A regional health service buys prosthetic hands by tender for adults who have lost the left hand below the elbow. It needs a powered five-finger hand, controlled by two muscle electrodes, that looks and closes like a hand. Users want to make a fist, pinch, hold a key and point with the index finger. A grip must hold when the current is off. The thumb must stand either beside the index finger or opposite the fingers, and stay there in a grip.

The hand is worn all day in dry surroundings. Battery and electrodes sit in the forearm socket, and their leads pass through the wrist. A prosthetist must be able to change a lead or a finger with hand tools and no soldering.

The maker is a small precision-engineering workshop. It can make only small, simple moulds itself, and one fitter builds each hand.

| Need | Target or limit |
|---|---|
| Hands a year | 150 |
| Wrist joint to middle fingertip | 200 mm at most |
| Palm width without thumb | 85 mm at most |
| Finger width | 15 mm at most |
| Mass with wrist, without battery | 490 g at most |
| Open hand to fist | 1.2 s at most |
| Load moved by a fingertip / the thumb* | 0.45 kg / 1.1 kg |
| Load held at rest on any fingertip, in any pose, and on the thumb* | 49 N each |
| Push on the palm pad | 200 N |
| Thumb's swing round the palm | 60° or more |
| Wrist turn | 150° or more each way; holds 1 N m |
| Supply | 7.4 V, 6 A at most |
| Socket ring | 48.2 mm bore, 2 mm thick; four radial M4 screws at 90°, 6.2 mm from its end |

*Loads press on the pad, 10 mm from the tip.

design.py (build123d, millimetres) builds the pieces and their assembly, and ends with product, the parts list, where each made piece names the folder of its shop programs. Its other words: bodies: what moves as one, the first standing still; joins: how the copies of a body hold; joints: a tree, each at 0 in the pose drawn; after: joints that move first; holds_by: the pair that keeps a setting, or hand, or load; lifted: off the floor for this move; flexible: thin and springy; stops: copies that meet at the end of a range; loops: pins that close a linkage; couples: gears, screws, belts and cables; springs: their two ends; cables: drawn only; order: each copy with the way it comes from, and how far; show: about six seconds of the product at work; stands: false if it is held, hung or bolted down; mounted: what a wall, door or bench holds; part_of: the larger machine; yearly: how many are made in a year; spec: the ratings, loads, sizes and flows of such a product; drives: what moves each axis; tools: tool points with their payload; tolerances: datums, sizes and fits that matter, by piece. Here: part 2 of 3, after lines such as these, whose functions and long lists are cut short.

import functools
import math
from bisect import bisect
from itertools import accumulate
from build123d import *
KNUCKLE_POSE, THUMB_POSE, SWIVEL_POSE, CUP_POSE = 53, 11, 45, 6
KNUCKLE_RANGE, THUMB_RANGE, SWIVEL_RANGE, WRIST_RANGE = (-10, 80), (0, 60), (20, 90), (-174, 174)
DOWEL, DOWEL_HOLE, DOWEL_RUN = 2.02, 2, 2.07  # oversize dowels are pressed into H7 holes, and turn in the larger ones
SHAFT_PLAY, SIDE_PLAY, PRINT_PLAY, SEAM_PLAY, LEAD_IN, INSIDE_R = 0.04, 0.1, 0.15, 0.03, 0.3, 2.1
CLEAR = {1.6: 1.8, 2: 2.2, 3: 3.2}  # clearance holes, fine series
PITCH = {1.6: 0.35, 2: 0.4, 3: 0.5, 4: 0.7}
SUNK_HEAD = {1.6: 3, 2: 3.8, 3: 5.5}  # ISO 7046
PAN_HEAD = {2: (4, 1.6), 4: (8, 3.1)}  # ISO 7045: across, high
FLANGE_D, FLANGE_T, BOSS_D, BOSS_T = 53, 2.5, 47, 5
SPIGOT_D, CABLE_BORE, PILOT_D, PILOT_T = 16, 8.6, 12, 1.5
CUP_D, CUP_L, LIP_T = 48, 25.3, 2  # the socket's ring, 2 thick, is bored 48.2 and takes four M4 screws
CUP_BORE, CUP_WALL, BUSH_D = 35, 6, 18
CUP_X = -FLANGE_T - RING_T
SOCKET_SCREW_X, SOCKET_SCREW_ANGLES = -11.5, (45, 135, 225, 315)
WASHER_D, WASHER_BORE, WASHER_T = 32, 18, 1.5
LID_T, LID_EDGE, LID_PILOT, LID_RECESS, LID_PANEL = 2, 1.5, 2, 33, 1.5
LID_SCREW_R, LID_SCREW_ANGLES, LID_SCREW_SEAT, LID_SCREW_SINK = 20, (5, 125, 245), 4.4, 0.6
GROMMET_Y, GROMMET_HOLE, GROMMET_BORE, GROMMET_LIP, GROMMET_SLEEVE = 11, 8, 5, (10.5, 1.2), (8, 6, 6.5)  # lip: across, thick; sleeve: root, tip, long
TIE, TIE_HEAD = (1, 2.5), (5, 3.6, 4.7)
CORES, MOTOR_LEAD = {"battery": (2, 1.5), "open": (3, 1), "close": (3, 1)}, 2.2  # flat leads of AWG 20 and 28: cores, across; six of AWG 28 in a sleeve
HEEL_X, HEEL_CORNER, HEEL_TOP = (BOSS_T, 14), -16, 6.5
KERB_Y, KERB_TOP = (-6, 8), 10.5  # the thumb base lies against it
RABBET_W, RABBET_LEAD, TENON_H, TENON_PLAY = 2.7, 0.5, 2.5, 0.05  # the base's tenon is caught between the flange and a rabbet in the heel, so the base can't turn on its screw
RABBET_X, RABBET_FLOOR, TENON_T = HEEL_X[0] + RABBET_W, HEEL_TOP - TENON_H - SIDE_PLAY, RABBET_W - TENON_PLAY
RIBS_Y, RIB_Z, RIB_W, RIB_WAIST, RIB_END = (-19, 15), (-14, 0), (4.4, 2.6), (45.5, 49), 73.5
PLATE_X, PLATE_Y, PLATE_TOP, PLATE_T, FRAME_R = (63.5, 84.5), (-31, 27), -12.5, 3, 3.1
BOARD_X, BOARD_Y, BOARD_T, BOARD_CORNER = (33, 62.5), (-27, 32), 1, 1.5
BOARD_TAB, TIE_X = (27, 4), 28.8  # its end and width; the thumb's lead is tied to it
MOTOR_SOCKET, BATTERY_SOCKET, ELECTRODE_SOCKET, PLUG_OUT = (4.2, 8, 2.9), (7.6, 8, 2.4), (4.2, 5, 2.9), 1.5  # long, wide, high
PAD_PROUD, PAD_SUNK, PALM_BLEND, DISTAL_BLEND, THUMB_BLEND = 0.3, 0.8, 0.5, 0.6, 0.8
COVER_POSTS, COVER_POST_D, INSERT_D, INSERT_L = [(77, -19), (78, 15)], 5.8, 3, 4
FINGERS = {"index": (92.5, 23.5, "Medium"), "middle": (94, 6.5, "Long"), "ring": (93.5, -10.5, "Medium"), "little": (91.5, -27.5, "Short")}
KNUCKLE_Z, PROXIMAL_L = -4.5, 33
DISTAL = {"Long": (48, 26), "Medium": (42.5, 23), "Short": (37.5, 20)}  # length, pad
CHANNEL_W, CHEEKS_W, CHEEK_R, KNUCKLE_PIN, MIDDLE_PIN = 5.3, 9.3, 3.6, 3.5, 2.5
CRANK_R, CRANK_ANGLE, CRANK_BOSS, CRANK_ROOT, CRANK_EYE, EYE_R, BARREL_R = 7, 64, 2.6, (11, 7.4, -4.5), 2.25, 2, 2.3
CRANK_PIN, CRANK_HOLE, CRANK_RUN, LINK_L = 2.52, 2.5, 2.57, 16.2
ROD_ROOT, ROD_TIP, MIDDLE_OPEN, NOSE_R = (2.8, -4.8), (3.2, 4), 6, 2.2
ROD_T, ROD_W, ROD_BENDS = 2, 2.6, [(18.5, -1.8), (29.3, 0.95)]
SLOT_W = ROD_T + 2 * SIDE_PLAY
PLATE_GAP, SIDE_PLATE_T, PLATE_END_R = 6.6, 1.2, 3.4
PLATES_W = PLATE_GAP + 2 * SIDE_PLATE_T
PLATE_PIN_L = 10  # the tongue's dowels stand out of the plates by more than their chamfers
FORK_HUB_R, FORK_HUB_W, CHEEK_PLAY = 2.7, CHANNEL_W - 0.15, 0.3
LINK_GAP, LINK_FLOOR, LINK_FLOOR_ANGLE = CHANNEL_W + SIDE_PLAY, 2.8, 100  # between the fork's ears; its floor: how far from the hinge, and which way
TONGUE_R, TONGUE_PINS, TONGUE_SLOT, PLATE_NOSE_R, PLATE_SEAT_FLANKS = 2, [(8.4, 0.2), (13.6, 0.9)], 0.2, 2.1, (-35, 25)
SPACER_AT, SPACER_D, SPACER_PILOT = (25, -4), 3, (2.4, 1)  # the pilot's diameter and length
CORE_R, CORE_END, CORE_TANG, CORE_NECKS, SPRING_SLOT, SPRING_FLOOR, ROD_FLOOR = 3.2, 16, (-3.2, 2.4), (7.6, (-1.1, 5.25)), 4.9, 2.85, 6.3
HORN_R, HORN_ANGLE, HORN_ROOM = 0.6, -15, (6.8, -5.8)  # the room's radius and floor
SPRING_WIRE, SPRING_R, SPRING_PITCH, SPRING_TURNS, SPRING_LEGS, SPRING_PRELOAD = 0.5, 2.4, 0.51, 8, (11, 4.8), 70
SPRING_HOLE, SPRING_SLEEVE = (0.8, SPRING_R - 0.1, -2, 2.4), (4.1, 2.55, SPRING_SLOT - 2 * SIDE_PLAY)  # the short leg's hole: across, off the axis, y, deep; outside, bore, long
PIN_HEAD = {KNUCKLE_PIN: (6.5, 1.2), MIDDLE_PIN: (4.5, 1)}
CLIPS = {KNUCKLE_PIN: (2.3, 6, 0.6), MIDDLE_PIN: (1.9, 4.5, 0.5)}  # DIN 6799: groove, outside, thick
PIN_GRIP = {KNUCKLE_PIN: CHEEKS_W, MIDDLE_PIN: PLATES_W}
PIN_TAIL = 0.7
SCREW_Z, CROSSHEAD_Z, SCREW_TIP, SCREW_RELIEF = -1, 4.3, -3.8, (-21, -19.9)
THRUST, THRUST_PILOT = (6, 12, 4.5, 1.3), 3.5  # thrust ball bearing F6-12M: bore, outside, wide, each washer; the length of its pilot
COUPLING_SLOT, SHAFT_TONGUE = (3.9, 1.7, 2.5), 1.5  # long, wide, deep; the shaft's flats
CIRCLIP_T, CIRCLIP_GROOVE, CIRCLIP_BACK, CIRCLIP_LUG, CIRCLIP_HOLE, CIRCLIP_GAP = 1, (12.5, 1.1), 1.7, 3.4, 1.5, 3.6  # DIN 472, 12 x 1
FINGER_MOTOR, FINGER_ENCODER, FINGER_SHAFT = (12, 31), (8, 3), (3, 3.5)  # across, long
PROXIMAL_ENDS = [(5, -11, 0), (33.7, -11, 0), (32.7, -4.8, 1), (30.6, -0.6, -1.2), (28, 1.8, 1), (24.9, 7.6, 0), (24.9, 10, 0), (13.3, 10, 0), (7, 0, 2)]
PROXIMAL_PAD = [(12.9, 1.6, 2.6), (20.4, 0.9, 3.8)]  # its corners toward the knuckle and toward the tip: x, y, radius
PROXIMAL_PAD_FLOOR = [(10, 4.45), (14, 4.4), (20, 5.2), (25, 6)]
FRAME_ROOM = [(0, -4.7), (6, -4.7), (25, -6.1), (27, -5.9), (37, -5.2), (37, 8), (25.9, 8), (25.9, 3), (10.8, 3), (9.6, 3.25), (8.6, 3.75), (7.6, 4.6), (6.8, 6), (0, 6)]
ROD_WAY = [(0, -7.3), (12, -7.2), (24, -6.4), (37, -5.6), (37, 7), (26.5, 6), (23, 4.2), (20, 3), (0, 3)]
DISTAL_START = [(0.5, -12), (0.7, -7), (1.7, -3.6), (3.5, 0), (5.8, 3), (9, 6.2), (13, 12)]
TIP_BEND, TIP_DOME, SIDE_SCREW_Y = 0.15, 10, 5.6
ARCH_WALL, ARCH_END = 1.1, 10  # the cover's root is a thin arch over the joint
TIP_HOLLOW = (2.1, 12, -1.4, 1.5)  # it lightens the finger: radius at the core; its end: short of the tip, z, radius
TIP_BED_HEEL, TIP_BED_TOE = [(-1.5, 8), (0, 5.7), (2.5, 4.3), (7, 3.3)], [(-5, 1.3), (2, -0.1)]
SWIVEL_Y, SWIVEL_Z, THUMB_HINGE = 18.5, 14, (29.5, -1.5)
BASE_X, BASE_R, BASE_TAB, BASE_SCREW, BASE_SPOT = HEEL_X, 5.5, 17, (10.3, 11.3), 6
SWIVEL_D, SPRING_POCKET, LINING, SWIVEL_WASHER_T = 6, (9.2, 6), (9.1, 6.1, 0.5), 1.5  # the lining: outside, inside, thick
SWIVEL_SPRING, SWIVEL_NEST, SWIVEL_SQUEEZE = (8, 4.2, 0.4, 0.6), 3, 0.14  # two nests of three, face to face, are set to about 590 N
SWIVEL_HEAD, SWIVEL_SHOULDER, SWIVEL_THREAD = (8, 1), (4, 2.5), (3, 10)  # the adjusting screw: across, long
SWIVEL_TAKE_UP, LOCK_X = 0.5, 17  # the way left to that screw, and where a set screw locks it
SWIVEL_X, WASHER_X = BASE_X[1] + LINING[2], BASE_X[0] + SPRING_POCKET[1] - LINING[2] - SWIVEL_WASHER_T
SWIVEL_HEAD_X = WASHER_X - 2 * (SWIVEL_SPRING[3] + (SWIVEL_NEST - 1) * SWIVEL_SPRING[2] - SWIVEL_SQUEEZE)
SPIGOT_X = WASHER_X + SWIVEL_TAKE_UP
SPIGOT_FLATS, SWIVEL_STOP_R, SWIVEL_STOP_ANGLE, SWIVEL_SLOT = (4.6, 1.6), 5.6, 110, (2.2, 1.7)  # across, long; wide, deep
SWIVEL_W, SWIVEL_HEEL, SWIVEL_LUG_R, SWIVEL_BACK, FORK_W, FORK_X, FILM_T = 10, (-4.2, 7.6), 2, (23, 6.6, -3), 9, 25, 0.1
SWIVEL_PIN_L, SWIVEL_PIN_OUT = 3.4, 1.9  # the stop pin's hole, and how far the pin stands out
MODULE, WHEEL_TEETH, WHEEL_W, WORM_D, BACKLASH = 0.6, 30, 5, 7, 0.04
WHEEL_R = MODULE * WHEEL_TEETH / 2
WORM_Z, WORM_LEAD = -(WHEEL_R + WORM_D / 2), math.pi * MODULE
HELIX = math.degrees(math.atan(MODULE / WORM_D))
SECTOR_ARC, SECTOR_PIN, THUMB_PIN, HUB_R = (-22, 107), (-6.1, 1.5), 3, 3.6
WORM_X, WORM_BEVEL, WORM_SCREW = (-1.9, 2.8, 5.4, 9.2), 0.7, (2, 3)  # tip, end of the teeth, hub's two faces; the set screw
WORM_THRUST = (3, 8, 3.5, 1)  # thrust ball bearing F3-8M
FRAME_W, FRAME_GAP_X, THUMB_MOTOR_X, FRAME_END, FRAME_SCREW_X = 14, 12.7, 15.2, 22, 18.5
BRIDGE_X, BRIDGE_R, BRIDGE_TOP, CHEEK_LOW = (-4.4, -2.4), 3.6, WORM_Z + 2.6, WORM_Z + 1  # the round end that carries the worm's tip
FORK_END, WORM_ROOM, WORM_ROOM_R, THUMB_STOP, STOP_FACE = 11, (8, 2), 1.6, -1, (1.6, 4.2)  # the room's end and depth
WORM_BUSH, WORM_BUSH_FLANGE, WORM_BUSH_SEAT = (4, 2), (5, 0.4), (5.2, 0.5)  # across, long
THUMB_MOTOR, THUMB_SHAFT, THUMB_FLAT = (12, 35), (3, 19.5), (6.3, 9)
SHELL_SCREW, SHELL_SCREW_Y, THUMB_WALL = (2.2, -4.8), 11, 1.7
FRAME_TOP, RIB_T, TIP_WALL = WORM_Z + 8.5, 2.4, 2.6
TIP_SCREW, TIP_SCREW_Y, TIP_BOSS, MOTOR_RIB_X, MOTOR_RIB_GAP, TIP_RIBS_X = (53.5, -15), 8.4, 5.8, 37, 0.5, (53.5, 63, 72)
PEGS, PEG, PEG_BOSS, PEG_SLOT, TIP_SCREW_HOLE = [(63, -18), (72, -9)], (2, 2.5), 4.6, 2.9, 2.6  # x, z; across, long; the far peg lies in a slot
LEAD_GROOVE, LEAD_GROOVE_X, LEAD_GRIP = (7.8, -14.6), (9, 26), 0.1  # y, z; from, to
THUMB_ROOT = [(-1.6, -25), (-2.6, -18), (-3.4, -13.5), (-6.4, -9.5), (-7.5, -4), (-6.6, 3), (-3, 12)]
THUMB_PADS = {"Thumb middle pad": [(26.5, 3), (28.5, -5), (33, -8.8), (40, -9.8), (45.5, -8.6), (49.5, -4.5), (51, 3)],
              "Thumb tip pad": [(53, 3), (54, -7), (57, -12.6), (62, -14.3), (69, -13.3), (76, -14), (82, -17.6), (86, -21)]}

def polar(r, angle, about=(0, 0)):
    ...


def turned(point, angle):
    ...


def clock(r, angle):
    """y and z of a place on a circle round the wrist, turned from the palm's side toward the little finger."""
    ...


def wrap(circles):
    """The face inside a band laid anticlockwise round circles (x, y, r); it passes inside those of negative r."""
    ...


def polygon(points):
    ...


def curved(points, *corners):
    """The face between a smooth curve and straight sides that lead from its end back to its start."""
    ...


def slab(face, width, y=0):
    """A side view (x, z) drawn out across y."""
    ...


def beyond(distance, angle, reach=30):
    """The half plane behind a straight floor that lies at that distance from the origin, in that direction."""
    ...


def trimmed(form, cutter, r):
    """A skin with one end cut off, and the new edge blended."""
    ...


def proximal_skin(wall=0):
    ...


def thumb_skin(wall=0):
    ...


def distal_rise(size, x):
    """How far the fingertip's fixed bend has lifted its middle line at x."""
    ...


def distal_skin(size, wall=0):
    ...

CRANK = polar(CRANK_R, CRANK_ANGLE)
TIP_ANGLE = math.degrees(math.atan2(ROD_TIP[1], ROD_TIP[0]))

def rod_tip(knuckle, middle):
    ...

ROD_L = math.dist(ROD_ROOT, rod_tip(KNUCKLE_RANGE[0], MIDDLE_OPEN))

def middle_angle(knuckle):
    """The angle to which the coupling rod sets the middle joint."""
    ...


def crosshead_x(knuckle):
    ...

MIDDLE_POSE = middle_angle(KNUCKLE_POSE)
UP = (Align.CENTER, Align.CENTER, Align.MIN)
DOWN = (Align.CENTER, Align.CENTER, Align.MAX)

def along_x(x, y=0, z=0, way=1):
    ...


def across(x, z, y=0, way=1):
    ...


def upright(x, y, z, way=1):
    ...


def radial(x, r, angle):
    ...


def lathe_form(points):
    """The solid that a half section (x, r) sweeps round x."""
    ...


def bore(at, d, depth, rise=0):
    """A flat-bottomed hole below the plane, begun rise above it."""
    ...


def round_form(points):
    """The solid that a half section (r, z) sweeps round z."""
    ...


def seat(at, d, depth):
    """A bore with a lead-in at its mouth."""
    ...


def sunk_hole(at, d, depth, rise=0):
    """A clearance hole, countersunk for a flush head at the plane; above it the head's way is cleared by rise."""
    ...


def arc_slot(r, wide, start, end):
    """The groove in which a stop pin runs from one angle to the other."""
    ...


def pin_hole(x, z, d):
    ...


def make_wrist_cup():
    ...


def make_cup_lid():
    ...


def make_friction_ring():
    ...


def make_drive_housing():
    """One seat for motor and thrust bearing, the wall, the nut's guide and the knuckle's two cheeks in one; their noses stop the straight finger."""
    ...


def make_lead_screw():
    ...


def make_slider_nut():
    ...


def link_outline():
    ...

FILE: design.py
def make_drive_link():
    """Pinned at both ends: the nut pulls the finger shut and pushes it open."""
    with BuildPart() as link:
        add(slab(link_outline(), CHANNEL_W - SIDE_PLAY))
        chamfer(link.faces().filter_by(Axis.Y).edges(), LEAD_IN)
        add([pin_hole(0, 0, DOWEL_RUN), pin_hole(LINK_L, 0, CRANK_RUN)], mode=Mode.SUBTRACT)
    return link.part


# ---------------------------------------------------------------- finger
OPEN_NOSE = turned(ROD_ROOT, -KNUCKLE_RANGE[0])


def fork_outline():
    """When the finger is straight its heel rests on the housing's nose, which carries the load in place of the drive."""
    return wrap([(0, 0, FORK_HUB_R), (*OPEN_NOSE, -NOSE_R), (*polar(NOSE_R + 0.65, 10, OPEN_NOSE), 0.6), (*TONGUE_PINS[1], TONGUE_R), CRANK_ROOT, (*CRANK, CRANK_BOSS)])


def cheek_room():
    """What is cut from each side of the fork, so that its hub goes between the housing's cheeks and its ears swing round them."""
    r = CHEEK_R + CHEEK_PLAY
    return wrap([(*OPEN_NOSE, NOSE_R), (6, -0.7, -2), (0, 0, r), (*CRANK, -CRANK_BOSS), (0.5, 10.6, NOSE_R), (-2.5, 10.6, NOSE_R), (-2.5, -2.5, NOSE_R)])


def plate_seat():
    """The notch behind each ear, in which a side plate's nose lies flush."""
    return wrap([(*TONGUE_PINS[0], PLATE_NOSE_R + SIDE_PLAY), *((*polar(6.5, angle, TONGUE_PINS[0]), PLATE_NOSE_R + SIDE_PLAY) for angle in PLATE_SEAT_FLANKS)])


def make_knuckle_fork():
    """Hub, both ears of the crank, and the tongue that carries the side plates, in one piece."""
    with BuildPart() as fork:
        add(slab(fork_outline(), PLATES_W))
        add(slab(beyond(-LINK_FLOOR, LINK_FLOOR_ANGLE + 180), LINK_GAP), mode=Mode.SUBTRACT)
        add(slab(beyond(TONGUE_SLOT, 90), SLOT_W + SIDE_PLAY), mode=Mode.SUBTRACT)
        for face, left in ((cheek_room(), FORK_HUB_W), (plate_seat(), PLATE_GAP)):
            add([slab(face, 2, side * (left / 2 + 1)) for side in (1, -1)], mode=Mode.SUBTRACT)
        add([pin_hole(0, 0, KNUCKLE_PIN), pin_hole(*CRANK, CRANK_HOLE), *(pin_hole(*p, DOWEL_HOLE) for p in TONGUE_PINS)], mode=Mode.SUBTRACT)
    return fork.part


def side_plate_outline():
    """When the finger is straight the rod's tip pin rests in its horn, which carries the load in place of the rod."""
    opened, closed = rod_tip(0, MIDDLE_OPEN), rod_tip(0, middle_angle(KNUCKLE_RANGE[1]))
    return wrap([(*TONGUE_PINS[0], PLATE_NOSE_R), (12, -2.2, 1.9), (*SPACER_AT, 1.9), (PROXIMAL_L, 0, PLATE_END_R), (*polar(DOWEL / 2 + HORN_R + 0.02, HORN_ANGLE, opened), HORN_R),
                 (*opened, -DOWEL / 2), (PROXIMAL_L, 0, PLATE_END_R), (*closed, -DOWEL / 2 - 0.4), (24.5, 1.5, 1.4), (*TONGUE_PINS[1], TONGUE_R)])


def side_plate_holes():
    return [*((*p, DOWEL_HOLE) for p in TONGUE_PINS), (*SPACER_AT, SPACER_PILOT[0] + SIDE_PLAY), (PROXIMAL_L, 0, MIDDLE_PIN)]


def make_side_plate():
    with BuildPart() as plate:
        add(slab(side_plate_outline(), SIDE_PLATE_T))
        add([pin_hole(*hole) for hole in side_plate_holes()], mode=Mode.SUBTRACT)
    return plate.part


def make_plate_spacer():
    with BuildPart() as spacer:
        Cylinder(SPACER_D / 2, PLATE_GAP)
        Cylinder(SPACER_PILOT[0] / 2, PLATE_GAP + 2 * SPACER_PILOT[1])
        Hole(1.6 / 2)
    return spacer.part


def rod_outline():
    """Slightly cranked, under the tongue and over the spring."""
    with BuildSketch() as outline:
        with BuildLine():
            FilletPolyline((0, 0), *ROD_BENDS, (ROD_L, 0), radius=5)
            offset(amount=ROD_W / 2)
        make_face()
        Circle(EYE_R)
        with Locations((ROD_L, 0)):
            Circle(BARREL_R)
    return outline.face()


def make_coupling_rod():
    with BuildPart() as rod:
        add(slab(rod_outline(), ROD_T))
        add([pin_hole(x, 0, DOWEL_RUN) for x in (0, ROD_L)], mode=Mode.SUBTRACT)
    return rod.part


def core_outline():
    """Its two round lugs and the rod's eye between them make one barrel."""
    (low, high), (front, rear) = CORE_TANG, CORE_NECKS
    return wrap([(0, 0, CORE_R), (CORE_END - 1, low + 1, 1), (CORE_END - 1, high - 1, 1), (front, high + INSIDE_R, -INSIDE_R), (*ROD_TIP, BARREL_R), (*rear, -INSIDE_R)])


def spring_hole():
    """Its mouth in the floor of the spring's slot."""
    (x, z), (u, w) = turned((SPRING_FLOOR, -SPRING_HOLE[1]), TIP_ANGLE), polar(1, TIP_ANGLE)
    return Plane((x, SPRING_HOLE[2], z), z_dir=(-u, 0, -w))


def make_distal_core():
    with BuildPart() as core:
        add(slab(core_outline(), PLATE_GAP - SIDE_PLAY))
        add(slab(beyond(SPRING_FLOOR, TIP_ANGLE), SPRING_SLOT), mode=Mode.SUBTRACT)
        add(slab(beyond(ROD_FLOOR, 0), SLOT_W), mode=Mode.SUBTRACT)
        add([pin_hole(0, 0, MIDDLE_PIN), pin_hole(*ROD_TIP, DOWEL_HOLE), bore(spring_hole(), SPRING_HOLE[0], SPRING_HOLE[3])], mode=Mode.SUBTRACT)
    return core.part


def spring_lay():
    """The heading of the long leg, which lies on the spacer, and the angle wound from there to the short leg, which sticks in the core's hole."""
    x, z = PROXIMAL_L - SPACER_AT[0], -SPACER_AT[1]
    heading = math.degrees(math.atan2(z, x) - math.asin((SPRING_R + (SPACER_D + SPRING_WIRE) / 2) / math.hypot(x, z)))
    return heading, 360 * SPRING_TURNS + MIDDLE_POSE + TIP_ANGLE - heading


def spring_path():
    """Round z, the long leg coming in along x."""
    turns = spring_lay()[1] / 360
    start, end = Vector(0, -SPRING_R, -turns * SPRING_PITCH / 2), Vector(*polar(SPRING_R, 360 * turns - 90), turns * SPRING_PITCH / 2)
    coil = Pos(0, 0, start.Z) * Rot(0, 0, -90) * Edge.make_helix(SPRING_PITCH, turns * SPRING_PITCH, SPRING_R)
    return start - Vector(SPRING_LEGS[0], 0, 0), start, coil, end, end + Vector(*polar(SPRING_LEGS[1], 360 * turns))


def make_return_spring():
    tail, start, coil, end, tip = spring_path()
    with BuildPart() as spring:
        with BuildSketch(Plane(start, z_dir=coil % 0)):
            Circle(SPRING_WIRE / 2)
        sweep(path=coil, is_frenet=True)
        add(Solid.make_cylinder(SPRING_WIRE / 2 - 0.01, SPRING_LEGS[0] + 0.1, Plane(tail, z_dir=start - tail)))
        add(Solid.make_cylinder(SPRING_WIRE / 2 - 0.01, SPRING_LEGS[1] + 0.1, Plane(tip, z_dir=end - tip)))
    return spring.part


def make_spring_sleeve():
    """The arbor that keeps the coil centred on the middle pin; the fully wound coil is 0.15 wider inside."""
    outside, inside, long = SPRING_SLEEVE
    with BuildPart() as sleeve:
        Cylinder(outside / 2, long)
        chamfer(sleeve.edges().group_by(Axis.Z)[-1], LEAD_IN)
        Hole(inside / 2)
    return sleeve.part


def hinge_pin_section(d):
    """From the underside of the head, x = 0, to the clip's groove."""
    (head, high), (groove, _, thick), r = PIN_HEAD[d], CLIPS[d], (d - SHAFT_PLAY) / 2
    a = PIN_GRIP[d] + SIDE_PLAY / 2
    b = a + thick + 0.1
    return [(-high, 0), (b + PIN_TAIL, 0), (b + PIN_TAIL, r - LEAD_IN), (b + PIN_TAIL - LEAD_IN, r), (b, r), (b, groove / 2), (a, groove / 2), (a, r), (0, r), (0, head / 2), (0.4 - high, head / 2), (-high, head / 2 - 0.4)]


def make_knuckle_pin():
    with BuildPart() as pin:
        add(lathe_form(hinge_pin_section(KNUCKLE_PIN)))
    return pin.part


def make_middle_pin():
    with BuildPart() as pin:
        add(lathe_form(hinge_pin_section(MIDDLE_PIN)))
    return pin.part


def proximal_patch():
    """It widens toward the fingertip."""
    with BuildPart() as patch:
        with BuildSketch():
            add(wrap([*((x, -y, r) for x, y, r in PROXIMAL_PAD), *PROXIMAL_PAD[::-1]]))
        extrude(amount=12)
        add(slab(curved(PROXIMAL_PAD_FLOOR, (25, 14), (10, 14)), 20), mode=Mode.INTERSECT)
    return patch.part


@functools.cache
def proximal_shell():
    with BuildPart() as shell:
        add(proximal_skin())
        add(slab(wrap(PROXIMAL_ENDS), 20), mode=Mode.INTERSECT)
        add(slab(polygon(FRAME_ROOM), PLATES_W), mode=Mode.SUBTRACT)
        add(slab(polygon(ROD_WAY), ROD_T + 1.4), mode=Mode.SUBTRACT)
        add(bore(across(*OPEN_NOSE, CHEEKS_W / 2 + 0.25), 2 * NOSE_R + 0.6, CHEEKS_W + 0.5), mode=Mode.SUBTRACT)
        add([bore(across(*at, PLATE_PIN_L / 2), DOWEL + 2 * PRINT_PLAY, PLATE_PIN_L + LEAD_IN, LEAD_IN) for at in TONGUE_PINS], mode=Mode.SUBTRACT)  # the dowels' ends locate the halves
        add(bore(across(PROXIMAL_L, 0, PLATES_W / 2), 2 * math.hypot(*ROD_TIP) + DOWEL + 0.6, PLATES_W + LEAD_IN, LEAD_IN).split(Plane.XY), mode=Mode.SUBTRACT)
        add(proximal_patch(), mode=Mode.SUBTRACT)
        add([sunk_hole(across(*SPACER_AT, way * SIDE_SCREW_Y, way), 1.6, 2, 2) for way in (1, -1)], mode=Mode.SUBTRACT)
    return shell.part


def make_proximal_cover_left():
    with BuildPart() as cover:
        add(proximal_shell())
        split(bisect_by=across(0, 0, SEAM_PLAY))
    return cover.part


def make_proximal_cover_right():
    with BuildPart() as cover:
        add(mirror(make_proximal_cover_left(), Plane.XZ, mode=Mode.PRIVATE))
    return cover.part


def make_proximal_pad():
    with BuildPart() as pad:
        add(proximal_skin(-PAD_PROUD))
        add(proximal_patch(), mode=Mode.INTERSECT)
    return pad.part


def tip_bed(size):
    length, pad = DISTAL[size]
    stations = [(length - pad + dx, dz) for dx, dz in TIP_BED_HEEL] + [(length + dx, dz) for dx, dz in TIP_BED_TOE]
    return [(x, distal_rise(size, x) + dz) for x, dz in stations]


def tip_patch(size):
    """All that lies above the fingertip pad's bed."""
    bed = tip_bed(size)
    return slab(curved(bed, (bed[-1][0], 20), (bed[0][0], 20)), 20)


def distal_cover(size):
    (low, high), half, (root, short, z, r) = CORE_TANG, PLATES_W / 2 + 2 * PRINT_PLAY, TIP_HOLLOW
    end = DISTAL[size][0] - short
    with BuildPart() as cover:
        add(trimmed(distal_skin(size), slab(curved(DISTAL_START, (-5, 12), (-5, -12)), 20), DISTAL_BLEND))
        with Locations((0, 0, low - 0.05)):  # the core's socket, with a glue line
            Box(2 * CORE_END + 0.4, PLATE_GAP, high - low + 0.1, align=UP, mode=Mode.SUBTRACT)
        add(distal_skin(size, ARCH_WALL) & slab(polygon([(0, low + 1), (ARCH_END - 2, low + 1), (ARCH_END, high), (ARCH_END, 12), (0, 12)]), 20), mode=Mode.SUBTRACT)
        add(slab(wrap([(CORE_END - 1, (low + high) / 2, root), (end, distal_rise(size, end) + z, r)]), PLATE_GAP), mode=Mode.SUBTRACT)
        add(bore(across(0, 0, half), 2 * PLATE_END_R + 1, 2 * half), mode=Mode.SUBTRACT)
        for side in (1, -1):  # the side plates' horns swing in here
            add(bore(across(0, 0, side * half, side), 2 * HORN_ROOM[0], SIDE_PLATE_T + 3 * PRINT_PLAY).split(Plane.XY.offset(HORN_ROOM[1])), mode=Mode.SUBTRACT)
        add(tip_patch(size), mode=Mode.SUBTRACT)
    return cover.part


def tip_pad(size):
    with BuildPart() as pad:
        add(distal_skin(size, -PAD_PROUD))
        add(tip_patch(size), mode=Mode.INTERSECT)
    return pad.part


def make_long_distal_cover():
    return distal_cover("Long")


def make_medium_distal_cover():
    return distal_cover("Medium")


def make_short_distal_cover():
    return distal_cover("Short")


def make_long_tip_pad():
    return tip_pad("Long")


def make_medium_tip_pad():
    return tip_pad("Medium")


def make_short_tip_pad():
    return tip_pad("Short")

# ---------------------------------------------------------------- thumb
def base_outline():
    """y and z, round the swivel's axis, with the tenon."""
    kerb, low, tab = KERB_Y[1] - SWIVEL_Y, HEEL_TOP - SWIVEL_Z, BASE_TAB - SWIVEL_Z
    tenon = [(kerb + 2.3, low - TENON_H + 2.3, 2.3), (-1.8, low - TENON_H + 1, 1), (1.5, low - INSIDE_R, -INSIDE_R)]
    return wrap([*tenon, (2, low + 1.5, 1.5), (0, 0, BASE_R), (-6.2, tab + INSIDE_R, -INSIDE_R), (kerb + 0.5, tab - 0.5, 0.5)])


def swivel_groove():
    return along_x(BASE_X[1] - SWIVEL_SLOT[1]) * arc_slot(SWIVEL_STOP_R, SWIVEL_SLOT[0], *(90 + SWIVEL_STOP_ANGLE + angle for angle in SWIVEL_RANGE))


def make_thumb_base():
    (rear, front), screw = BASE_X, upright(BASE_SCREW[0], BASE_SCREW[1] - SWIVEL_Y, BASE_TAB - SWIVEL_Z)
    with BuildPart() as base:
        extrude(along_x(rear) * base_outline(), front - rear, dir=(1, 0, 0))
        chamfer(base.edges().group_by(Axis.X)[0], LEAD_IN)
        with Locations((rear + TENON_T, 0, HEEL_TOP - SWIVEL_Z)):
            Box(40, 40, 20, align=(Align.MIN, Align.CENTER, Align.MAX), mode=Mode.SUBTRACT)
        add(seat(along_x(front), SWIVEL_D, front - rear), mode=Mode.SUBTRACT)
        add(bore(along_x(rear, way=-1), *SPRING_POCKET), mode=Mode.SUBTRACT)
        extrude(swivel_groove(), SWIVEL_SLOT[1], dir=(1, 0, 0), mode=Mode.SUBTRACT)
        add([bore(screw, BASE_SPOT, 0, 5), sunk_hole(screw.offset(-0.1), 3, 12, 1)], mode=Mode.SUBTRACT)
    return base.part


SECTOR_FLOOR = THUMB_HINGE[0] - WHEEL_R - MODULE - 0.3
SWIVEL_STOP = polar(SWIVEL_STOP_R, SWIVEL_STOP_ANGLE)


def make_swivel_lining():
    """Bonded to each side of the base, and run dry."""
    outside, inside, thick = LINING
    with BuildPart() as lining:
        Cylinder(outside / 2, thick, align=UP)
        Hole(inside / 2)
    return lining.part


def make_swivel_washer():
    """Keyed on the spigot's flats, so that springs and screw turn with the block and no torque passes through them."""
    with BuildPart() as washer:
        with BuildSketch():
            Circle((LINING[0] - SIDE_PLAY) / 2)
            with BuildSketch(mode=Mode.SUBTRACT):
                Circle(SWIVEL_D / 2 + SHAFT_PLAY)
                Rectangle(SPIGOT_FLATS[0] + SIDE_PLAY, 2 * SWIVEL_D, mode=Mode.INTERSECT)
        extrude(amount=SWIVEL_WASHER_T)
    return washer.part


def swivel_outline(rear=SWIVEL_X):
    face, (low, high) = SWIVEL_X, SWIVEL_HEEL
    return wrap([(rear, low, 0), (face + 0.9, low + 1, 1), (19.7, -5.3, -3), (24, -5.3, -3), (*THUMB_HINGE, HUB_R), SWIVEL_BACK, (face + 3, high - 1, 1), (rear, high, 0)])


def swivel_section(grown=0):
    """y and z: round like the base's boss toward the palm, with a lug for the stop pin on the hidden side."""
    r, low = SWIVEL_W / 2, SWIVEL_HEEL[0] - 2
    return wrap([(*circle[:2], circle[2] + grown) for circle in ((1 - r, low, 1), (r - 1, low, 1), (0, 0, r), (*SWIVEL_STOP, SWIVEL_LUG_R), (0, 0, r))])


def swivel_body(grown=0):
    """The block from its face on the lining to the shoulders of its fork."""
    with BuildPart() as body:
        with BuildSketch(mode=Mode.PRIVATE) as side:
            add(swivel_outline())
            if grown:
                offset(amount=grown)
        extrude(along_x(SWIVEL_X) * swivel_section(grown), FORK_X - SWIVEL_X, dir=(1, 0, 0))
        add(slab(side.face(), 2 * SWIVEL_W), mode=Mode.INTERSECT)
    return body.part


def make_swivel_block():
    hx, hz = THUMB_HINGE
    with BuildPart() as block:
        add(slab(swivel_outline(), FORK_W))
        split(bisect_by=along_x(FORK_X))
        add(swivel_body())
        add(slab(beyond(-SECTOR_FLOOR, 180, 40), WHEEL_W + SIDE_PLAY), mode=Mode.SUBTRACT)
        add(bore(along_x(SWIVEL_X), SWIVEL_D - SHAFT_PLAY, SWIVEL_X - SPIGOT_X))
        chamfer(block.edges().group_by(Axis.X)[0], LEAD_IN)
        add([slab(beyond(SPIGOT_X + SPIGOT_FLATS[1], 0), 2, side * (SPIGOT_FLATS[0] / 2 + 1)) for side in (1, -1)], mode=Mode.SUBTRACT)
        add(bore(along_x(SPIGOT_X, way=-1), SWIVEL_THREAD[0], SECTOR_FLOOR - SPIGOT_X), mode=Mode.SUBTRACT)
        add(bore(across(LOCK_X, 0, -SWIVEL_W / 2, -1), SET_SCREW_BRASS_D, SWIVEL_W / 2 - LEAD_IN), mode=Mode.SUBTRACT)
        add(bore(along_x(SWIVEL_X, *SWIVEL_STOP, -1), DOWEL_HOLE, SWIVEL_PIN_L), mode=Mode.SUBTRACT)
        add([pin_hole(hx, hz, THUMB_PIN - 0.02), pin_hole(hx + SECTOR_PIN[0], hz + SECTOR_PIN[1], DOWEL_HOLE)], mode=Mode.SUBTRACT)
    return block.part


def make_insulating_film():
    with BuildPart() as film:
        add(swivel_body(FILM_T))
        with Locations((SWIVEL_X + 0.2, 0, 0)):
            Box(FORK_X - SWIVEL_X - 0.4, 20, 20, align=(Align.MIN, Align.CENTER, Align.CENTER), mode=Mode.INTERSECT)
        add(swivel_body(), mode=Mode.SUBTRACT)
        add(slab(beyond(-SECTOR_FLOOR, 180, 40), WHEEL_W + 0.6), mode=Mode.SUBTRACT)
        add(bore(across(LOCK_X, 0, -SWIVEL_W / 2, -1), SET_SCREW_BRASS_D, 1, 1), mode=Mode.SUBTRACT)
    return film.part


def sector_outline():
    """x and z round the hinge; the rim's angles count from -z toward -x, as the thumb opens."""
    tip, (a, b) = WHEEL_R + MODULE, (270 - angle for angle in SECTOR_ARC)
    with BuildSketch() as outline:
        with BuildLine():
            ThreePointArc(polar(tip, a), polar(tip, (a + b) / 2), polar(tip, b))
            Polyline(polar(tip, b), (SECTOR_PIN[0] - 0.5, SECTOR_PIN[1] + 2.2), (0, HUB_R - 0.2), (HUB_R - 0.2, 1.5), polar(tip, a))
        make_face()
    return outline.face()


def tooth_gap(angle):
    """One gap between involute flanks of 20 degrees, centred on that angle."""
    base = WHEEL_R * math.cos(math.radians(20))
    involute = lambda r: math.degrees(math.tan(math.acos(base / r)) - math.acos(base / r))
    half = lambda r: math.degrees((WORM_LEAD + BACKLASH) / 4 / WHEEL_R + BACKLASH / 4 / WHEEL_R) + involute(max(r, base)) - involute(WHEEL_R)
    radii = (WHEEL_R - 1.25 * MODULE, WHEEL_R, WHEEL_R + 1.4 * MODULE)
    left, right = ([polar(r, angle + way * half(r)) for r in radii] for way in (1, -1))
    return Wire([Edge.make_three_point_arc(*right), Edge.make_line(right[2], left[2]), Edge.make_three_point_arc(*left[::-1]), Edge.make_line(left[0], right[0])])


def make_worm_sector():
    """A helical gear without a throat, so its teeth are hardened like the worm's."""
    reach = WHEEL_W / 2 + 0.2
    twist, step = math.degrees(reach * math.tan(math.radians(HELIX)) / WHEEL_R), 360 / WHEEL_TEETH
    with BuildPart() as sector:
        add(slab(sector_outline(), WHEEL_W))
        for k in range(-3, 9):
            angle = 270 - THUMB_POSE - k * step
            add(Solid.make_loft([Plane.XZ.offset(way * reach) * tooth_gap(angle + way * twist) for way in (-1, 1)], ruled=True), mode=Mode.SUBTRACT)
        add([pin_hole(0, 0, THUMB_PIN), pin_hole(*SECTOR_PIN, DOWEL_HOLE)], mode=Mode.SUBTRACT)
    return sector.part


WORM_TIP_R, WORM_ROOT_R = WORM_D / 2 + MODULE, WORM_D / 2 - 1.25 * MODULE
WORM_SCREW_X = (WORM_X[2] + WORM_X[3]) / 2


def worm_section():
    """The teeth are chamfered to the root at both ends, so that no feather edge is hardened."""
    tip, end, hub, face = WORM_X
    neck, hole = WORM_ROOT_R - 0.05, THUMB_SHAFT[0] / 2
    return [(tip, hole), (face, hole), (face, WORM_TIP_R), (hub, WORM_TIP_R), (hub, neck), (end, neck), (end - WORM_BEVEL, WORM_TIP_R), (tip + WORM_BEVEL, WORM_TIP_R), (tip, neck)]


def make_worm():
    """One start, right hand."""
    half = lambda r: (WORM_LEAD + 2 * BACKLASH) / 4 + (r - WORM_D / 2) * math.tan(math.radians(20))
    out = WORM_TIP_R + 0.1
    with BuildPart(mode=Mode.PRIVATE) as turn:
        with BuildSketch(Plane.XZ):
            Polygon((WORM_ROOT_R, -half(WORM_ROOT_R)), (out, -half(out)), (out, half(out)), (WORM_ROOT_R, half(WORM_ROOT_R)), align=None)
        sweep(path=Edge.make_helix(WORM_LEAD, WORM_LEAD, WORM_D / 2), is_frenet=True)
    with BuildPart() as worm:
        add(lathe_form(worm_section()))
        for k in range(-2, 2):
            add(Plane((k * WORM_LEAD, 0, 0), x_dir=(0, 0, -1), z_dir=(1, 0, 0)) * turn.part, mode=Mode.SUBTRACT)
        add(bore(upright(WORM_SCREW_X, 0, WORM_TIP_R), WORM_SCREW[0], WORM_TIP_R, 1), mode=Mode.SUBTRACT)
    return worm.part


def worm_bush_section():
    (d, long), (flange, thick), hole = WORM_BUSH, WORM_BUSH_FLANGE, (THUMB_SHAFT[0] + 0.03) / 2
    r = d / 2 + 0.01
    return [(-long, hole), (thick, hole), (thick, flange / 2), (0, flange / 2), (0, r), (0.2 - long, r), (-long, r - 0.2)]


def make_worm_bush():
    """One at each end of the worm; the flange of the outer one takes a knock on the thumb's back."""
    with BuildPart() as bush:
        add(lathe_form(worm_bush_section()))
    return bush.part


def thumb_frame_outline():
    """The worm lies between the bridge and the ball bearing, which takes the grip. A heel above the hinge meets the swivel block when the thumb is shut."""
    (rear, face), back, arch = BRIDGE_X, WORM_Z - FRAME_W / 2, WORM_Z + WORM_THRUST[1] / 2 + SIDE_PLAY
    heel = [(*turned((FORK_X - THUMB_HINGE[0] + 0.8, z), THUMB_STOP), 0.8) for z in STOP_FACE[::-1]]
    return wrap([*heel, (0, 0, HUB_R + 0.4), (-3, -5.4, -INSIDE_R), (rear + 0.5, BRIDGE_TOP - 0.7, 0.5), (rear, WORM_Z - BRIDGE_R, 0), (face, WORM_Z - BRIDGE_R, 0),
                 (face + INSIDE_R, CHEEK_LOW - INSIDE_R, -INSIDE_R), (1.5, CHEEK_LOW + 3, 3), (FRAME_GAP_X - INSIDE_R, arch, -INSIDE_R), (FRAME_GAP_X, back, 0),
                 (FRAME_END, back, 0), (FRAME_END, FRAME_TOP, 0), (FRAME_GAP_X + 2, FRAME_TOP + 3.2, -3.2), (0, 1, HUB_R + 0.4)])


def bridge_outline():
    """y and z: the bridge is rounded to lie in the shell."""
    return wrap([(0, WORM_Z, BRIDGE_R), (FRAME_W / 2, CHEEK_LOW, 0), (FRAME_W / 2, 10, 0), (-FRAME_W / 2, 10, 0), (-FRAME_W / 2, CHEEK_LOW, 0)])


def frame_pockets():
    """Floors: the fork, seen along the worm, and the worm's room between the cheeks, seen from the back."""
    gap, (end, deep), face = FORK_W + SIDE_PLAY, WORM_ROOM, BRIDGE_X[1]
    return (along_x(FORK_END, 0, BRIDGE_TOP + 9) * RectangleRounded(gap, 18, INSIDE_R, mode=Mode.PRIVATE).face(),
            Pos((face + end) / 2, 0, BRIDGE_TOP + deep) * RectangleRounded(end - face, gap, WORM_ROOM_R, mode=Mode.PRIVATE).face())


def make_thumb_frame():
    fork, room = frame_pockets()
    with BuildPart() as frame:
        add(slab(thumb_frame_outline(), FRAME_W))
        with BuildSketch(along_x(FRAME_GAP_X - 1, 0, WORM_Z)):  # the back is rounded to lie in the shell
            Rectangle(FRAME_W + 2, FRAME_W, align=(Align.CENTER, Align.MAX))
            Circle(FRAME_W / 2, mode=Mode.SUBTRACT)
        extrude(amount=40, mode=Mode.SUBTRACT)
        with BuildSketch(along_x(0)):
            Rectangle(FRAME_W + 2, 20, align=(Align.CENTER, Align.MAX))
            add(bridge_outline(), mode=Mode.SUBTRACT)
        extrude(amount=-10, mode=Mode.SUBTRACT)
        extrude(fork, 20, dir=(-1, 0, 0), mode=Mode.SUBTRACT)
        extrude(room, 20, dir=(0, 0, -1), mode=Mode.SUBTRACT)
        end = along_x(FRAME_END, 0, WORM_Z)
        add([seat(end, THUMB_MOTOR[0], FRAME_END - THUMB_MOTOR_X), bore(along_x(THUMB_MOTOR_X, 0, WORM_Z), *WORM_BUSH_SEAT), bore(end, WORM_BUSH[0], 30)], mode=Mode.SUBTRACT)
        add([pin_hole(0, 0, THUMB_PIN + 0.03), pin_hole(*SHELL_SCREW, 1.6)], mode=Mode.SUBTRACT)
        add(bore(upright(FRAME_SCREW_X, 0, FRAME_TOP), 3, 4, 1), mode=Mode.SUBTRACT)
    return frame.part


def thumb_patch(name):
    bed = THUMB_PADS[name]
    return slab(curved(bed, (bed[-1][0], 8), (bed[0][0], 8)), 30)


@functools.cache
def thumb_shell():
    cheek = FRAME_W / 2
    with BuildPart(mode=Mode.PRIVATE) as room:  # left standing: bosses, a rib that bears on the frame, and ribs and a thicker wall under the pads
        add(thumb_skin(THUMB_WALL).split(along_x(TIP_RIBS_X[0]), Keep.BOTTOM))
        add(thumb_skin(TIP_WALL).split(along_x(TIP_RIBS_X[0] + RIB_T / 4)))
        add([bore(across(*SHELL_SCREW, way * cheek, -way), 5, 8) for way in (1, -1)], mode=Mode.SUBTRACT)
        add([pin_hole(*TIP_SCREW, TIP_BOSS), *(pin_hole(*peg, PEG_BOSS) for peg in PEGS)], mode=Mode.SUBTRACT)
        with Locations([(x, 0, WORM_Z) for x in (FRAME_END - RIB_T / 2, *TIP_RIBS_X)]):
            Box(RIB_T, 30, 40, mode=Mode.SUBTRACT)
        with Locations((MOTOR_RIB_X, 0, WORM_Z)):
            Box(RIB_T, 30, 20, align=UP, mode=Mode.SUBTRACT)
        with Locations((FRAME_END - RIB_T / 2, 0, WORM_Z)):
            Box(2 * RIB_T, FRAME_W + PRINT_PLAY, FRAME_TOP - WORM_Z + PRINT_PLAY / 2, align=UP)
        add(bore(along_x(FRAME_END + 1, 0, WORM_Z), FRAME_W + PRINT_PLAY, 2 * RIB_T))
        add(bore(along_x(MOTOR_RIB_X + RIB_T, 0, WORM_Z), THUMB_MOTOR[0] + 2 * MOTOR_RIB_GAP, 2 * RIB_T))
    with BuildPart() as shell:
        add(trimmed(thumb_skin(), slab(curved(THUMB_ROOT, (-15, 12), (-15, -25)), 30), THUMB_BLEND))
        add(room.solids(), mode=Mode.SUBTRACT)
        for name in THUMB_PADS:
            add(thumb_patch(name) - thumb_skin(PAD_SUNK), mode=Mode.SUBTRACT)
        add([sunk_hole(across(*SHELL_SCREW, way * SHELL_SCREW_Y, way), 1.6, SHELL_SCREW_Y - cheek + 0.5, 2) for way in (1, -1)], mode=Mode.SUBTRACT)
    return shell.part


def make_thumb_shell_left():
    """It has the pegs, the tip screw's insert, and a groove in which the frame clamps the lead."""
    start, end = LEAD_GROOVE_X
    with BuildPart() as shell:
        add(thumb_shell())
        split(bisect_by=across(0, 0, SEAM_PLAY))
        add([bore(across(*peg, SEAM_PLAY), *PEG, 1) for peg in PEGS])
        add([bore(across(*TIP_SCREW, SEAM_PLAY, -1), d, depth, 1) for d, depth in ((INSERT_D, INSERT_L), (CLEAR[2], INSERT_L + 1))], mode=Mode.SUBTRACT)
        add(bore(along_x(end, *LEAD_GROOVE), MOTOR_LEAD - LEAD_GRIP, end - start), mode=Mode.SUBTRACT)
    return shell.part


def make_thumb_shell_right():
    (near, far), socket, deep, screw = PEGS, PEG[0] + 2 * PRINT_PLAY, PEG[1] + 0.5, across(*TIP_SCREW, -TIP_SCREW_Y, -1)
    with BuildPart() as shell:
        add(thumb_shell())
        split(bisect_by=across(0, 0, -SEAM_PLAY, -1))
        add(seat(across(*near, -SEAM_PLAY), socket, deep), mode=Mode.SUBTRACT)
        with BuildSketch(across(*far, -SEAM_PLAY, -1)):
            SlotOverall(PEG_SLOT, socket, rotation=heading_to(near, far))
        extrude(amount=deep, mode=Mode.SUBTRACT)
        add([sunk_hole(screw, 2, TIP_SCREW_Y + 1, 2), bore(screw, TIP_SCREW_HOLE, TIP_SCREW_Y + 1)], mode=Mode.SUBTRACT)
    return shell.part


def thumb_pad(name):
    with BuildPart() as pad:
        add(thumb_skin(-PAD_PROUD))
        add(thumb_patch(name), mode=Mode.INTERSECT)
        add(thumb_skin(PAD_SUNK), mode=Mode.SUBTRACT)
    return pad.part


def make_thumb_middle_pad():
    return thumb_pad("Thumb middle pad")


def make_thumb_tip_pad():
    return thumb_pad("Thumb tip pad")


# ---------------------------------------------------------------- bought parts
def cross_recess(top, span, depth):
    arm = polygon([(-span / 2, top + 0.1), (-span / 6, top - depth), (span / 6, top - depth), (span / 2, top + 0.1)])
    return [Rot(0, 0, angle) * slab(arm, span / 4.5) for angle in (0, 90)]


def shank(d, length):
    return [(0, -length), (d / 2 - 0.6 * PITCH[d], -length), (d / 2, 0.6 * PITCH[d] - length)]


@functools.cache
def make_sunk_screw(d, length):
    r = SUNK_HEAD[d] / 2
    with BuildPart() as screw:
        add(round_form([*shank(d, length), (d / 2, d / 2 - r), (r, 0), (0, 0)]))
        add(cross_recess(0, 1.25 * r, 0.45 * d), mode=Mode.SUBTRACT)
    return screw.part


@functools.cache
def make_pan_screw(d, length):
    head, high = PAN_HEAD[d]
    with BuildPart() as screw:
        add(round_form([*shank(d, length), (d / 2, 0), (head / 2, 0), (head / 2, high), (0, high)]))
        fillet(screw.edges().group_by(Axis.Z)[-1], 0.58 * high)
        add(cross_recess(high, 0.58 * head, 0.7 * high), mode=Mode.SUBTRACT)
    return screw.part


def make_swivel_screw():
    """Its shoulder, which ends at z = 0, only guides the springs and stands clear of the spigot: 15 degrees of turn add 0.1 N m."""
    (head, high), (shoulder, long), (d, length) = SWIVEL_HEAD, SWIVEL_SHOULDER, SWIVEL_THREAD
    with BuildPart() as screw:
        add(round_form([*shank(d, length), (d / 2, 0), (shoulder / 2, 0), (shoulder / 2, long), (head / 2, long), (head / 2, long + high), (0, long + high)]))
        with BuildSketch(Plane.XY.offset(long + high)):
            RegularPolygon(1, 6, major_radius=False)
        extrude(amount=-1.5, mode=Mode.SUBTRACT)
    return screw.part


@functools.cache
def make_set_screw(d, length):
    with BuildPart() as screw:
        add(round_form([*shank(d, length), (d / 2, 0), (0, 0)]))
        with BuildSketch():
            RegularPolygon(0.22 * d, 6, major_radius=False)
        extrude(amount=-0.39 * length, mode=Mode.SUBTRACT)
    return screw.part


SET_SCREW_BRASS_D = 3  # thread, major diameter
SET_SCREW_BRASS_L = 4  # length with the tip
SET_SCREW_BRASS_PITCH = 0.5  # thread pitch, coarse
SET_SCREW_BRASS_KEY = 1.5  # hexagon socket, across flats
SET_SCREW_BRASS_SOCKET = 1.2  # socket depth
SET_SCREW_BRASS_TIP = 1.4  # tip diameter
SET_SCREW_BRASS_OUT = 0.7  # how far the tip stands out
SET_SCREW_BRASS_IN = 0.8  # how deep the tip sits in the screw


def make_set_screw_brass_screw():
    up = (Align.CENTER, Align.CENTER, Align.MIN)
    with BuildPart() as screw:
        with Locations((0, 0, SET_SCREW_BRASS_OUT)):
            Cylinder(SET_SCREW_BRASS_D / 2, SET_SCREW_BRASS_L - SET_SCREW_BRASS_OUT, align=up)
        chamfer(screw.edges().filter_by(GeomType.CIRCLE), 0.6 * SET_SCREW_BRASS_PITCH)
        with Locations((0, 0, SET_SCREW_BRASS_OUT)):
            Cylinder(SET_SCREW_BRASS_TIP / 2, SET_SCREW_BRASS_IN, align=up, mode=Mode.SUBTRACT)
        with BuildSketch(Plane.XY.offset(SET_SCREW_BRASS_L)):
            RegularPolygon(SET_SCREW_BRASS_KEY / 2, 6, major_radius=False)
        extrude(amount=-SET_SCREW_BRASS_SOCKET, mode=Mode.SUBTRACT)
    return screw.part


def make_set_screw_brass_tip():
    with BuildPart() as tip:
        Cylinder(SET_SCREW_BRASS_TIP / 2, SET_SCREW_BRASS_OUT + SET_SCREW_BRASS_IN, align=(Align.CENTER, Align.CENTER, Align.MIN))
        chamfer(tip.edges().sort_by(Axis.Z)[0], 0.08 * SET_SCREW_BRASS_TIP)
    return tip.part


@functools.cache
def make_dowel(d, length):
    with BuildPart() as dowel:
        Cylinder(d / 2, length, align=UP)
        chamfer(dowel.edges().filter_by(GeomType.CIRCLE), d / 10)
    return dowel.part


@functools.cache
def make_ring(outside, inside, high):
    with BuildPart() as ring:
        Cylinder(outside / 2, high, align=UP)
        Hole(inside / 2)
    return ring.part


@functools.cache
def make_clip(groove, outside, thick):
    with BuildPart() as clip:
        with BuildSketch():
            Circle(outside / 2)
            Circle(groove / 2, mode=Mode.SUBTRACT)
            Polygon((0, -0.42 * groove), (outside, -0.6 * groove), (outside, 0.6 * groove), (0, 0.42 * groove), align=None, mode=Mode.SUBTRACT)
        extrude(amount=thick)
    return clip.part


@functools.cache
def make_disc_spring(outside, inside, thick, high):
    with BuildPart() as disc:
        add(round_form([(outside / 2, 0), (outside / 2, thick), (inside / 2, high), (inside / 2, high - thick)]))
    return disc.part


def make_circlip():
    """Sprung into its groove; it thins toward its lugs."""
    outer = CIRCLIP_GROOVE[0] / 2
    reach, aside = outer - CIRCLIP_LUG + CIRCLIP_HOLE, CIRCLIP_GAP / 2 + CIRCLIP_HOLE
    turn = math.degrees(math.asin(aside / reach))
    with BuildPart() as ring:
        with BuildSketch() as flat:
            Circle(outer + CIRCLIP_BACK)
            with Locations((0, -0.2 * CIRCLIP_BACK)):
                Circle(outer - 0.8 * CIRCLIP_BACK, mode=Mode.SUBTRACT)
            with Locations(Rot(0, 0, turn) * Pos(-CIRCLIP_GAP / 4, -outer)):
                Rectangle(2 * CIRCLIP_HOLE + CIRCLIP_GAP / 2, 2 * CIRCLIP_LUG)
            mirror(about=Plane.YZ)
            Circle(outer, mode=Mode.INTERSECT)
            Rectangle(CIRCLIP_GAP, 2 * outer, align=(Align.CENTER, Align.MAX), mode=Mode.SUBTRACT)
            fillet(flat.vertices(), 0.2 * CIRCLIP_BACK)
            with Locations([polar(reach, side * turn - 90) for side in (-1, 1)]):
                Circle(CIRCLIP_HOLE / 2, mode=Mode.SUBTRACT)
        extrude(amount=CIRCLIP_T)
    return ring.part


def make_grommet():
    (lip, thick), (root, tip, long) = GROMMET_LIP, GROMMET_SLEEVE
    with BuildPart() as grommet:
        with Locations((0, 0, thick / 2), (0, 0, -LID_PANEL - thick / 2)):
            Cylinder(lip / 2, thick)
        fillet(grommet.edges().filter_by(GeomType.CIRCLE), 0.4)
        Cylinder(GROMMET_HOLE / 2, LID_PANEL, align=DOWN)
        Cone(root / 2, tip / 2, long, align=UP)
        Hole(GROMMET_BORE / 2)
    return grommet.part


def cable_tie(circles, head_y):
    """A band round circles (x, y, r), with its head on the side of -y."""
    thick, wide = TIE
    with BuildPart() as tie:
        with BuildSketch():
            add(wrap([(x, y, r + thick) for x, y, r in circles]))
            add(wrap(circles), mode=Mode.SUBTRACT)
        extrude(amount=wide)
        with Locations((0, head_y - (TIE_HEAD[1] + thick) / 2, 0)):
            Box(*TIE_HEAD, align=UP)
    return tie.part


def make_cable_tie():
    """Drawn tight round the three leads behind the grommet, so that a pull on them ends at the lid."""
    r = CORES["open"][1] / 2
    x, y = 2 * r, CORES["battery"][1] / 2 + r
    return cable_tie([(-x, -y, r), (x, -y, r), (x, y, r), (-x, y, r)], -y - r)


def make_lead_tie():
    """Drawn tight round the board's tab and the thumb's lead, so that no pull reaches its plug."""
    half = BOARD_TAB[1] / 2
    return cable_tie([(-half, BOARD_T / 2, BOARD_T / 2), (half, BOARD_T / 2, BOARD_T / 2), (0, BOARD_T + MOTOR_LEAD / 2, MOTOR_LEAD / 2)], 0)


def make_cover_insert():
    with BuildPart() as insert:
        Cylinder(INSERT_D / 2, INSERT_L, align=DOWN)
        Hole(2 / 2)
    return insert.part


def gear_motor(size, shaft_d, *seams):
    """Gearbox and motor behind the face at z = 0."""
    r, length = size[0] / 2, size[1]
    grooves = [p for z in seams for p in ((r, -z - 0.2), (r - 0.2, -z), (r, 0.2 - z))]
    return round_form([(0, -length), (r - LEAD_IN, -length), (r, LEAD_IN - length), *grooves, (r, -0.1), (r - 0.1, 0), (shaft_d / 2 + 0.01, 0), (shaft_d / 2 + 0.01, -4), (0, -4)])


def make_finger_motor():
    with BuildPart() as motor:
        add(gear_motor(FINGER_MOTOR, FINGER_SHAFT[0], 11))
        add(bore(Plane.XY.offset(-FINGER_MOTOR[1]), *FINGER_ENCODER))
    return motor.part


def make_finger_motor_shaft():
    d, length = FINGER_SHAFT
    with BuildPart() as shaft:
        add(bore(Plane.XY.offset(length), d, length + 4))
        with Locations((0, (SHAFT_TONGUE + d) / 2, 0), (0, -(SHAFT_TONGUE + d) / 2, 0)):
            Box(d, d, length, align=UP, mode=Mode.SUBTRACT)
    return shaft.part


def make_thumb_motor():
    r, length = THUMB_MOTOR[0] / 2, THUMB_MOTOR[1]
    with BuildPart() as motor:
        add(gear_motor(THUMB_MOTOR, THUMB_SHAFT[0], length - 3, 12.5))
        with Locations((0, -r - 0.5, -length)):  # the lead's terminal
            Box(4, 2.6, 2.6, align=UP)
    return motor.part


def make_thumb_motor_shaft():
    (d, length), (start, end) = THUMB_SHAFT, THUMB_FLAT
    with BuildPart() as shaft:
        add(bore(Plane.XY.offset(length), d, length + 4))
        chamfer(shaft.edges().group_by(Axis.Z)[-1], LEAD_IN)
        with Locations((0, d / 2 - 0.25, start)):
            Box(d, 1, end - start, align=(Align.CENTER, Align.MIN, Align.MIN), mode=Mode.SUBTRACT)
    return shaft.part


def make_thrust_race(inside, outside, wide, washer):
    with BuildPart() as race:
        add(make_ring(outside - 0.2, inside, washer))
        with Locations((0, 0, washer)):
            add(make_ring(outside - 1, inside + 1, wide - 2 * washer))
    return race.part


def make_thrust_seat(inside, outside, wide, washer):
    return make_ring(outside, inside + 0.2, washer)


def make_socket(long, wide, high):
    """A flat socket with its plug in; the lead comes from -x."""
    with BuildPart() as socket:
        Box(long, wide, high, align=UP)
        with Locations((-long / 2, 0, 0.3)):
            Box(2 * PLUG_OUT, wide - 1.2, high - 0.5, align=UP)
    return socket.part


def in_line_plug(wide, high, long):
    """A keyed plug in its socket, both under white sleeves; the hand's lead comes in at z = 0."""
    with BuildPart() as plug:
        add(round_form([(0, 0), (2.3, 0), (2.3, 8), (3.8, 9.5), (4, 17), (3.2, 18), (0, 18)]))
        with BuildSketch(Plane.XY.offset(17.5)):
            RectangleRounded(wide, high, 0.8)
        extrude(amount=long)
        add(Pos(0, 0, 17 + long) * round_form([(0, 0), (3.2, 0), (4, 1), (3.8, 8.5), (2.6, 10), (2.6, 19), (0, 19)]))
    return plug.part


def make_lead_plug():
    return in_line_plug(5.2, 4, 8)


def make_battery_plug():
    """Twice as wide as the electrodes' plugs, so that none fits the other."""
    return in_line_plug(11, 6, 16)


# ---------------------------------------------------------------- places
def lying(x, y=0, z=0, way=1):
    """A part's z along x, its y up."""
    return along_x(x, y, z, way).location


def crosswise(x, z, length):
    """A pin of that length, centred across the finger."""
    return across(x, z, -length / 2).location


def bent(angle):
    return Rot(0, -angle, 0)


def heading_to(a, b):
    return math.degrees(math.atan2(b[1] - a[1], b[0] - a[0]))


def point(frame, x=0, y=0, z=0):
    return [round(v, 3) for v in (frame * Pos(x, y, z)).position]


def way(frame, x=0, y=0, z=0):
    return [round(v, 5) for v in ((frame * Pos(x, y, z)).position - frame.position).normalized()]


HAND = Pos(0, 0, FLANGE_D / 2)
CUP = HAND * Rot(CUP_POSE, 0, 0)
LID = CUP * Pos(CUP_X - CUP_L, 0, 0)
CROSSHEAD = (crosshead_x(KNUCKLE_POSE), CROSSHEAD_Z)
KNUCKLES = [HAND * Pos(x, y, KNUCKLE_Z) for x, y, _ in FINGERS.values()]
SPINDLES = [k * Pos(0, 0, SCREW_Z) for k in KNUCKLES]
NUTS = [k * Pos(CROSSHEAD[0], 0, CROSSHEAD_Z) for k in KNUCKLES]
LINKS = [n * bent(heading_to(CROSSHEAD, turned(CRANK, KNUCKLE_POSE))) for n in NUTS]
RODS = [k * Pos(ROD_ROOT[0], 0, ROD_ROOT[1]) * bent(heading_to(ROD_ROOT, rod_tip(KNUCKLE_POSE, MIDDLE_POSE))) for k in KNUCKLES]
PROXIMALS = [k * bent(KNUCKLE_POSE) for k in KNUCKLES]
DISTALS = [p * Pos(PROXIMAL_L, 0, 0) * bent(MIDDLE_POSE) for p in PROXIMALS]
SPRINGS = [p * Pos(PROXIMAL_L, 0, 0) * bent(spring_lay()[0]) * Plane.XZ.location for p in PROXIMALS]
BASE = HAND * Pos(0, SWIVEL_Y, SWIVEL_Z)
SWIVEL = BASE * Rot(90 + SWIVEL_POSE, 0, 0)
LOCK = SWIVEL * across(LOCK_X, 0, -SWIVEL_THREAD[0] / 2, -1).location
SECTOR = SWIVEL * Pos(THUMB_HINGE[0], 0, THUMB_HINGE[1])
THUMB_AT = SECTOR * bent(-THUMB_POSE)
WORM = THUMB_AT * Pos(0, 0, WORM_Z)
BOARD = HAND * Pos(0, 0, RIB_Z[0]) * Rot(180, 0, 0)
NESTS = [(WASHER_X + SWIVEL_SQUEEZE, -1), (SWIVEL_HEAD_X - SWIVEL_SQUEEZE, 1)]
PLUGS = {name: Plane((x, y, 4), x_dir=(-v, u, 0), z_dir=(u, v, 0)).location for name, x, y, u, v in (("open", -84, 20, -1, 0), ("battery", -71.5, 13, 0, -1), ("close", -96, 2, -1, -0.3))}


def distals(size):
    return [d for d, finger in zip(DISTALS, FINGERS.values()) if finger[2] == size]


def pinned(d):
    """A hinge pin's head lies on the little finger's side."""
    return Pos(0, -PIN_GRIP[d] / 2, 0) * Rot(0, 0, 90)


def clipped(d):
    return across(0, 0, PIN_GRIP[d] / 2 + SIDE_PLAY).location

if __name__ == "__main__":
    housing, lead_screw, nut, link, fork = make_drive_housing(), make_lead_screw(), make_slider_nut(), make_drive_link(), make_knuckle_fork()
    side_plate, spacer, rod, core, spring = make_side_plate(), make_plate_spacer(), make_coupling_rod(), make_distal_core(), make_return_spring()
    knuckle_pin, middle_pin, sleeve, proximal_pad = make_knuckle_pin(), make_middle_pin(), make_spring_sleeve(), make_proximal_pad()
    left, right, medium_cover, medium_pad = make_proximal_cover_left(), make_proximal_cover_right(), make_medium_distal_cover(), make_medium_tip_pad()
    motor, shaft, race, washer = make_finger_motor(), make_finger_motor_shaft(), make_thrust_race(*THRUST), make_thrust_seat(*THRUST)
    socket, electrode_socket, plug = make_socket(*MOTOR_SOCKET), make_socket(*ELECTRODE_SOCKET), make_lead_plug()
    circlip, lining, bush, insert = make_circlip(), make_swivel_lining(), make_worm_bush(), make_cover_insert()
    pin, under = make_dowel(DOWEL, 8), PLATE_TOP - PLATE_T
    assembly = Compound(children=[
        CUP * make_wrist_cup(),  # Wrist cup-1
        LID * make_cup_lid(),  # Cup lid-1
        LID * lying(-LID_T, GROMMET_Y, way=-1) * make_grommet(),  # Grommet-1
        LID * lying(LID_PANEL - LID_T + GROMMET_LIP[1], GROMMET_Y) * make_cable_tie(),  # Cable tie-1
        *[LID * lying(LID_SCREW_SINK - LID_T, *clock(LID_SCREW_R, a), -1) * make_pan_screw(2, 5) for a in LID_SCREW_ANGLES],  # Lid screw
        *[CUP * radial(SOCKET_SCREW_X, CUP_D / 2, a).location * make_pan_screw(4, 6) for a in SOCKET_SCREW_ANGLES],  # Socket screw
        CUP * lying(CUP_X - CUP_WALL) * make_ring(BUSH_D, SPIGOT_D, CUP_WALL),  # Wrist bush-1
        CUP * lying(CUP_X) * make_friction_ring(),  # Friction ring-1
        CUP * lying(CUP_X - CUP_WALL, way=-1) * make_ring(WASHER_D, WASHER_BORE, WASHER_T),  # Thrust washer-1
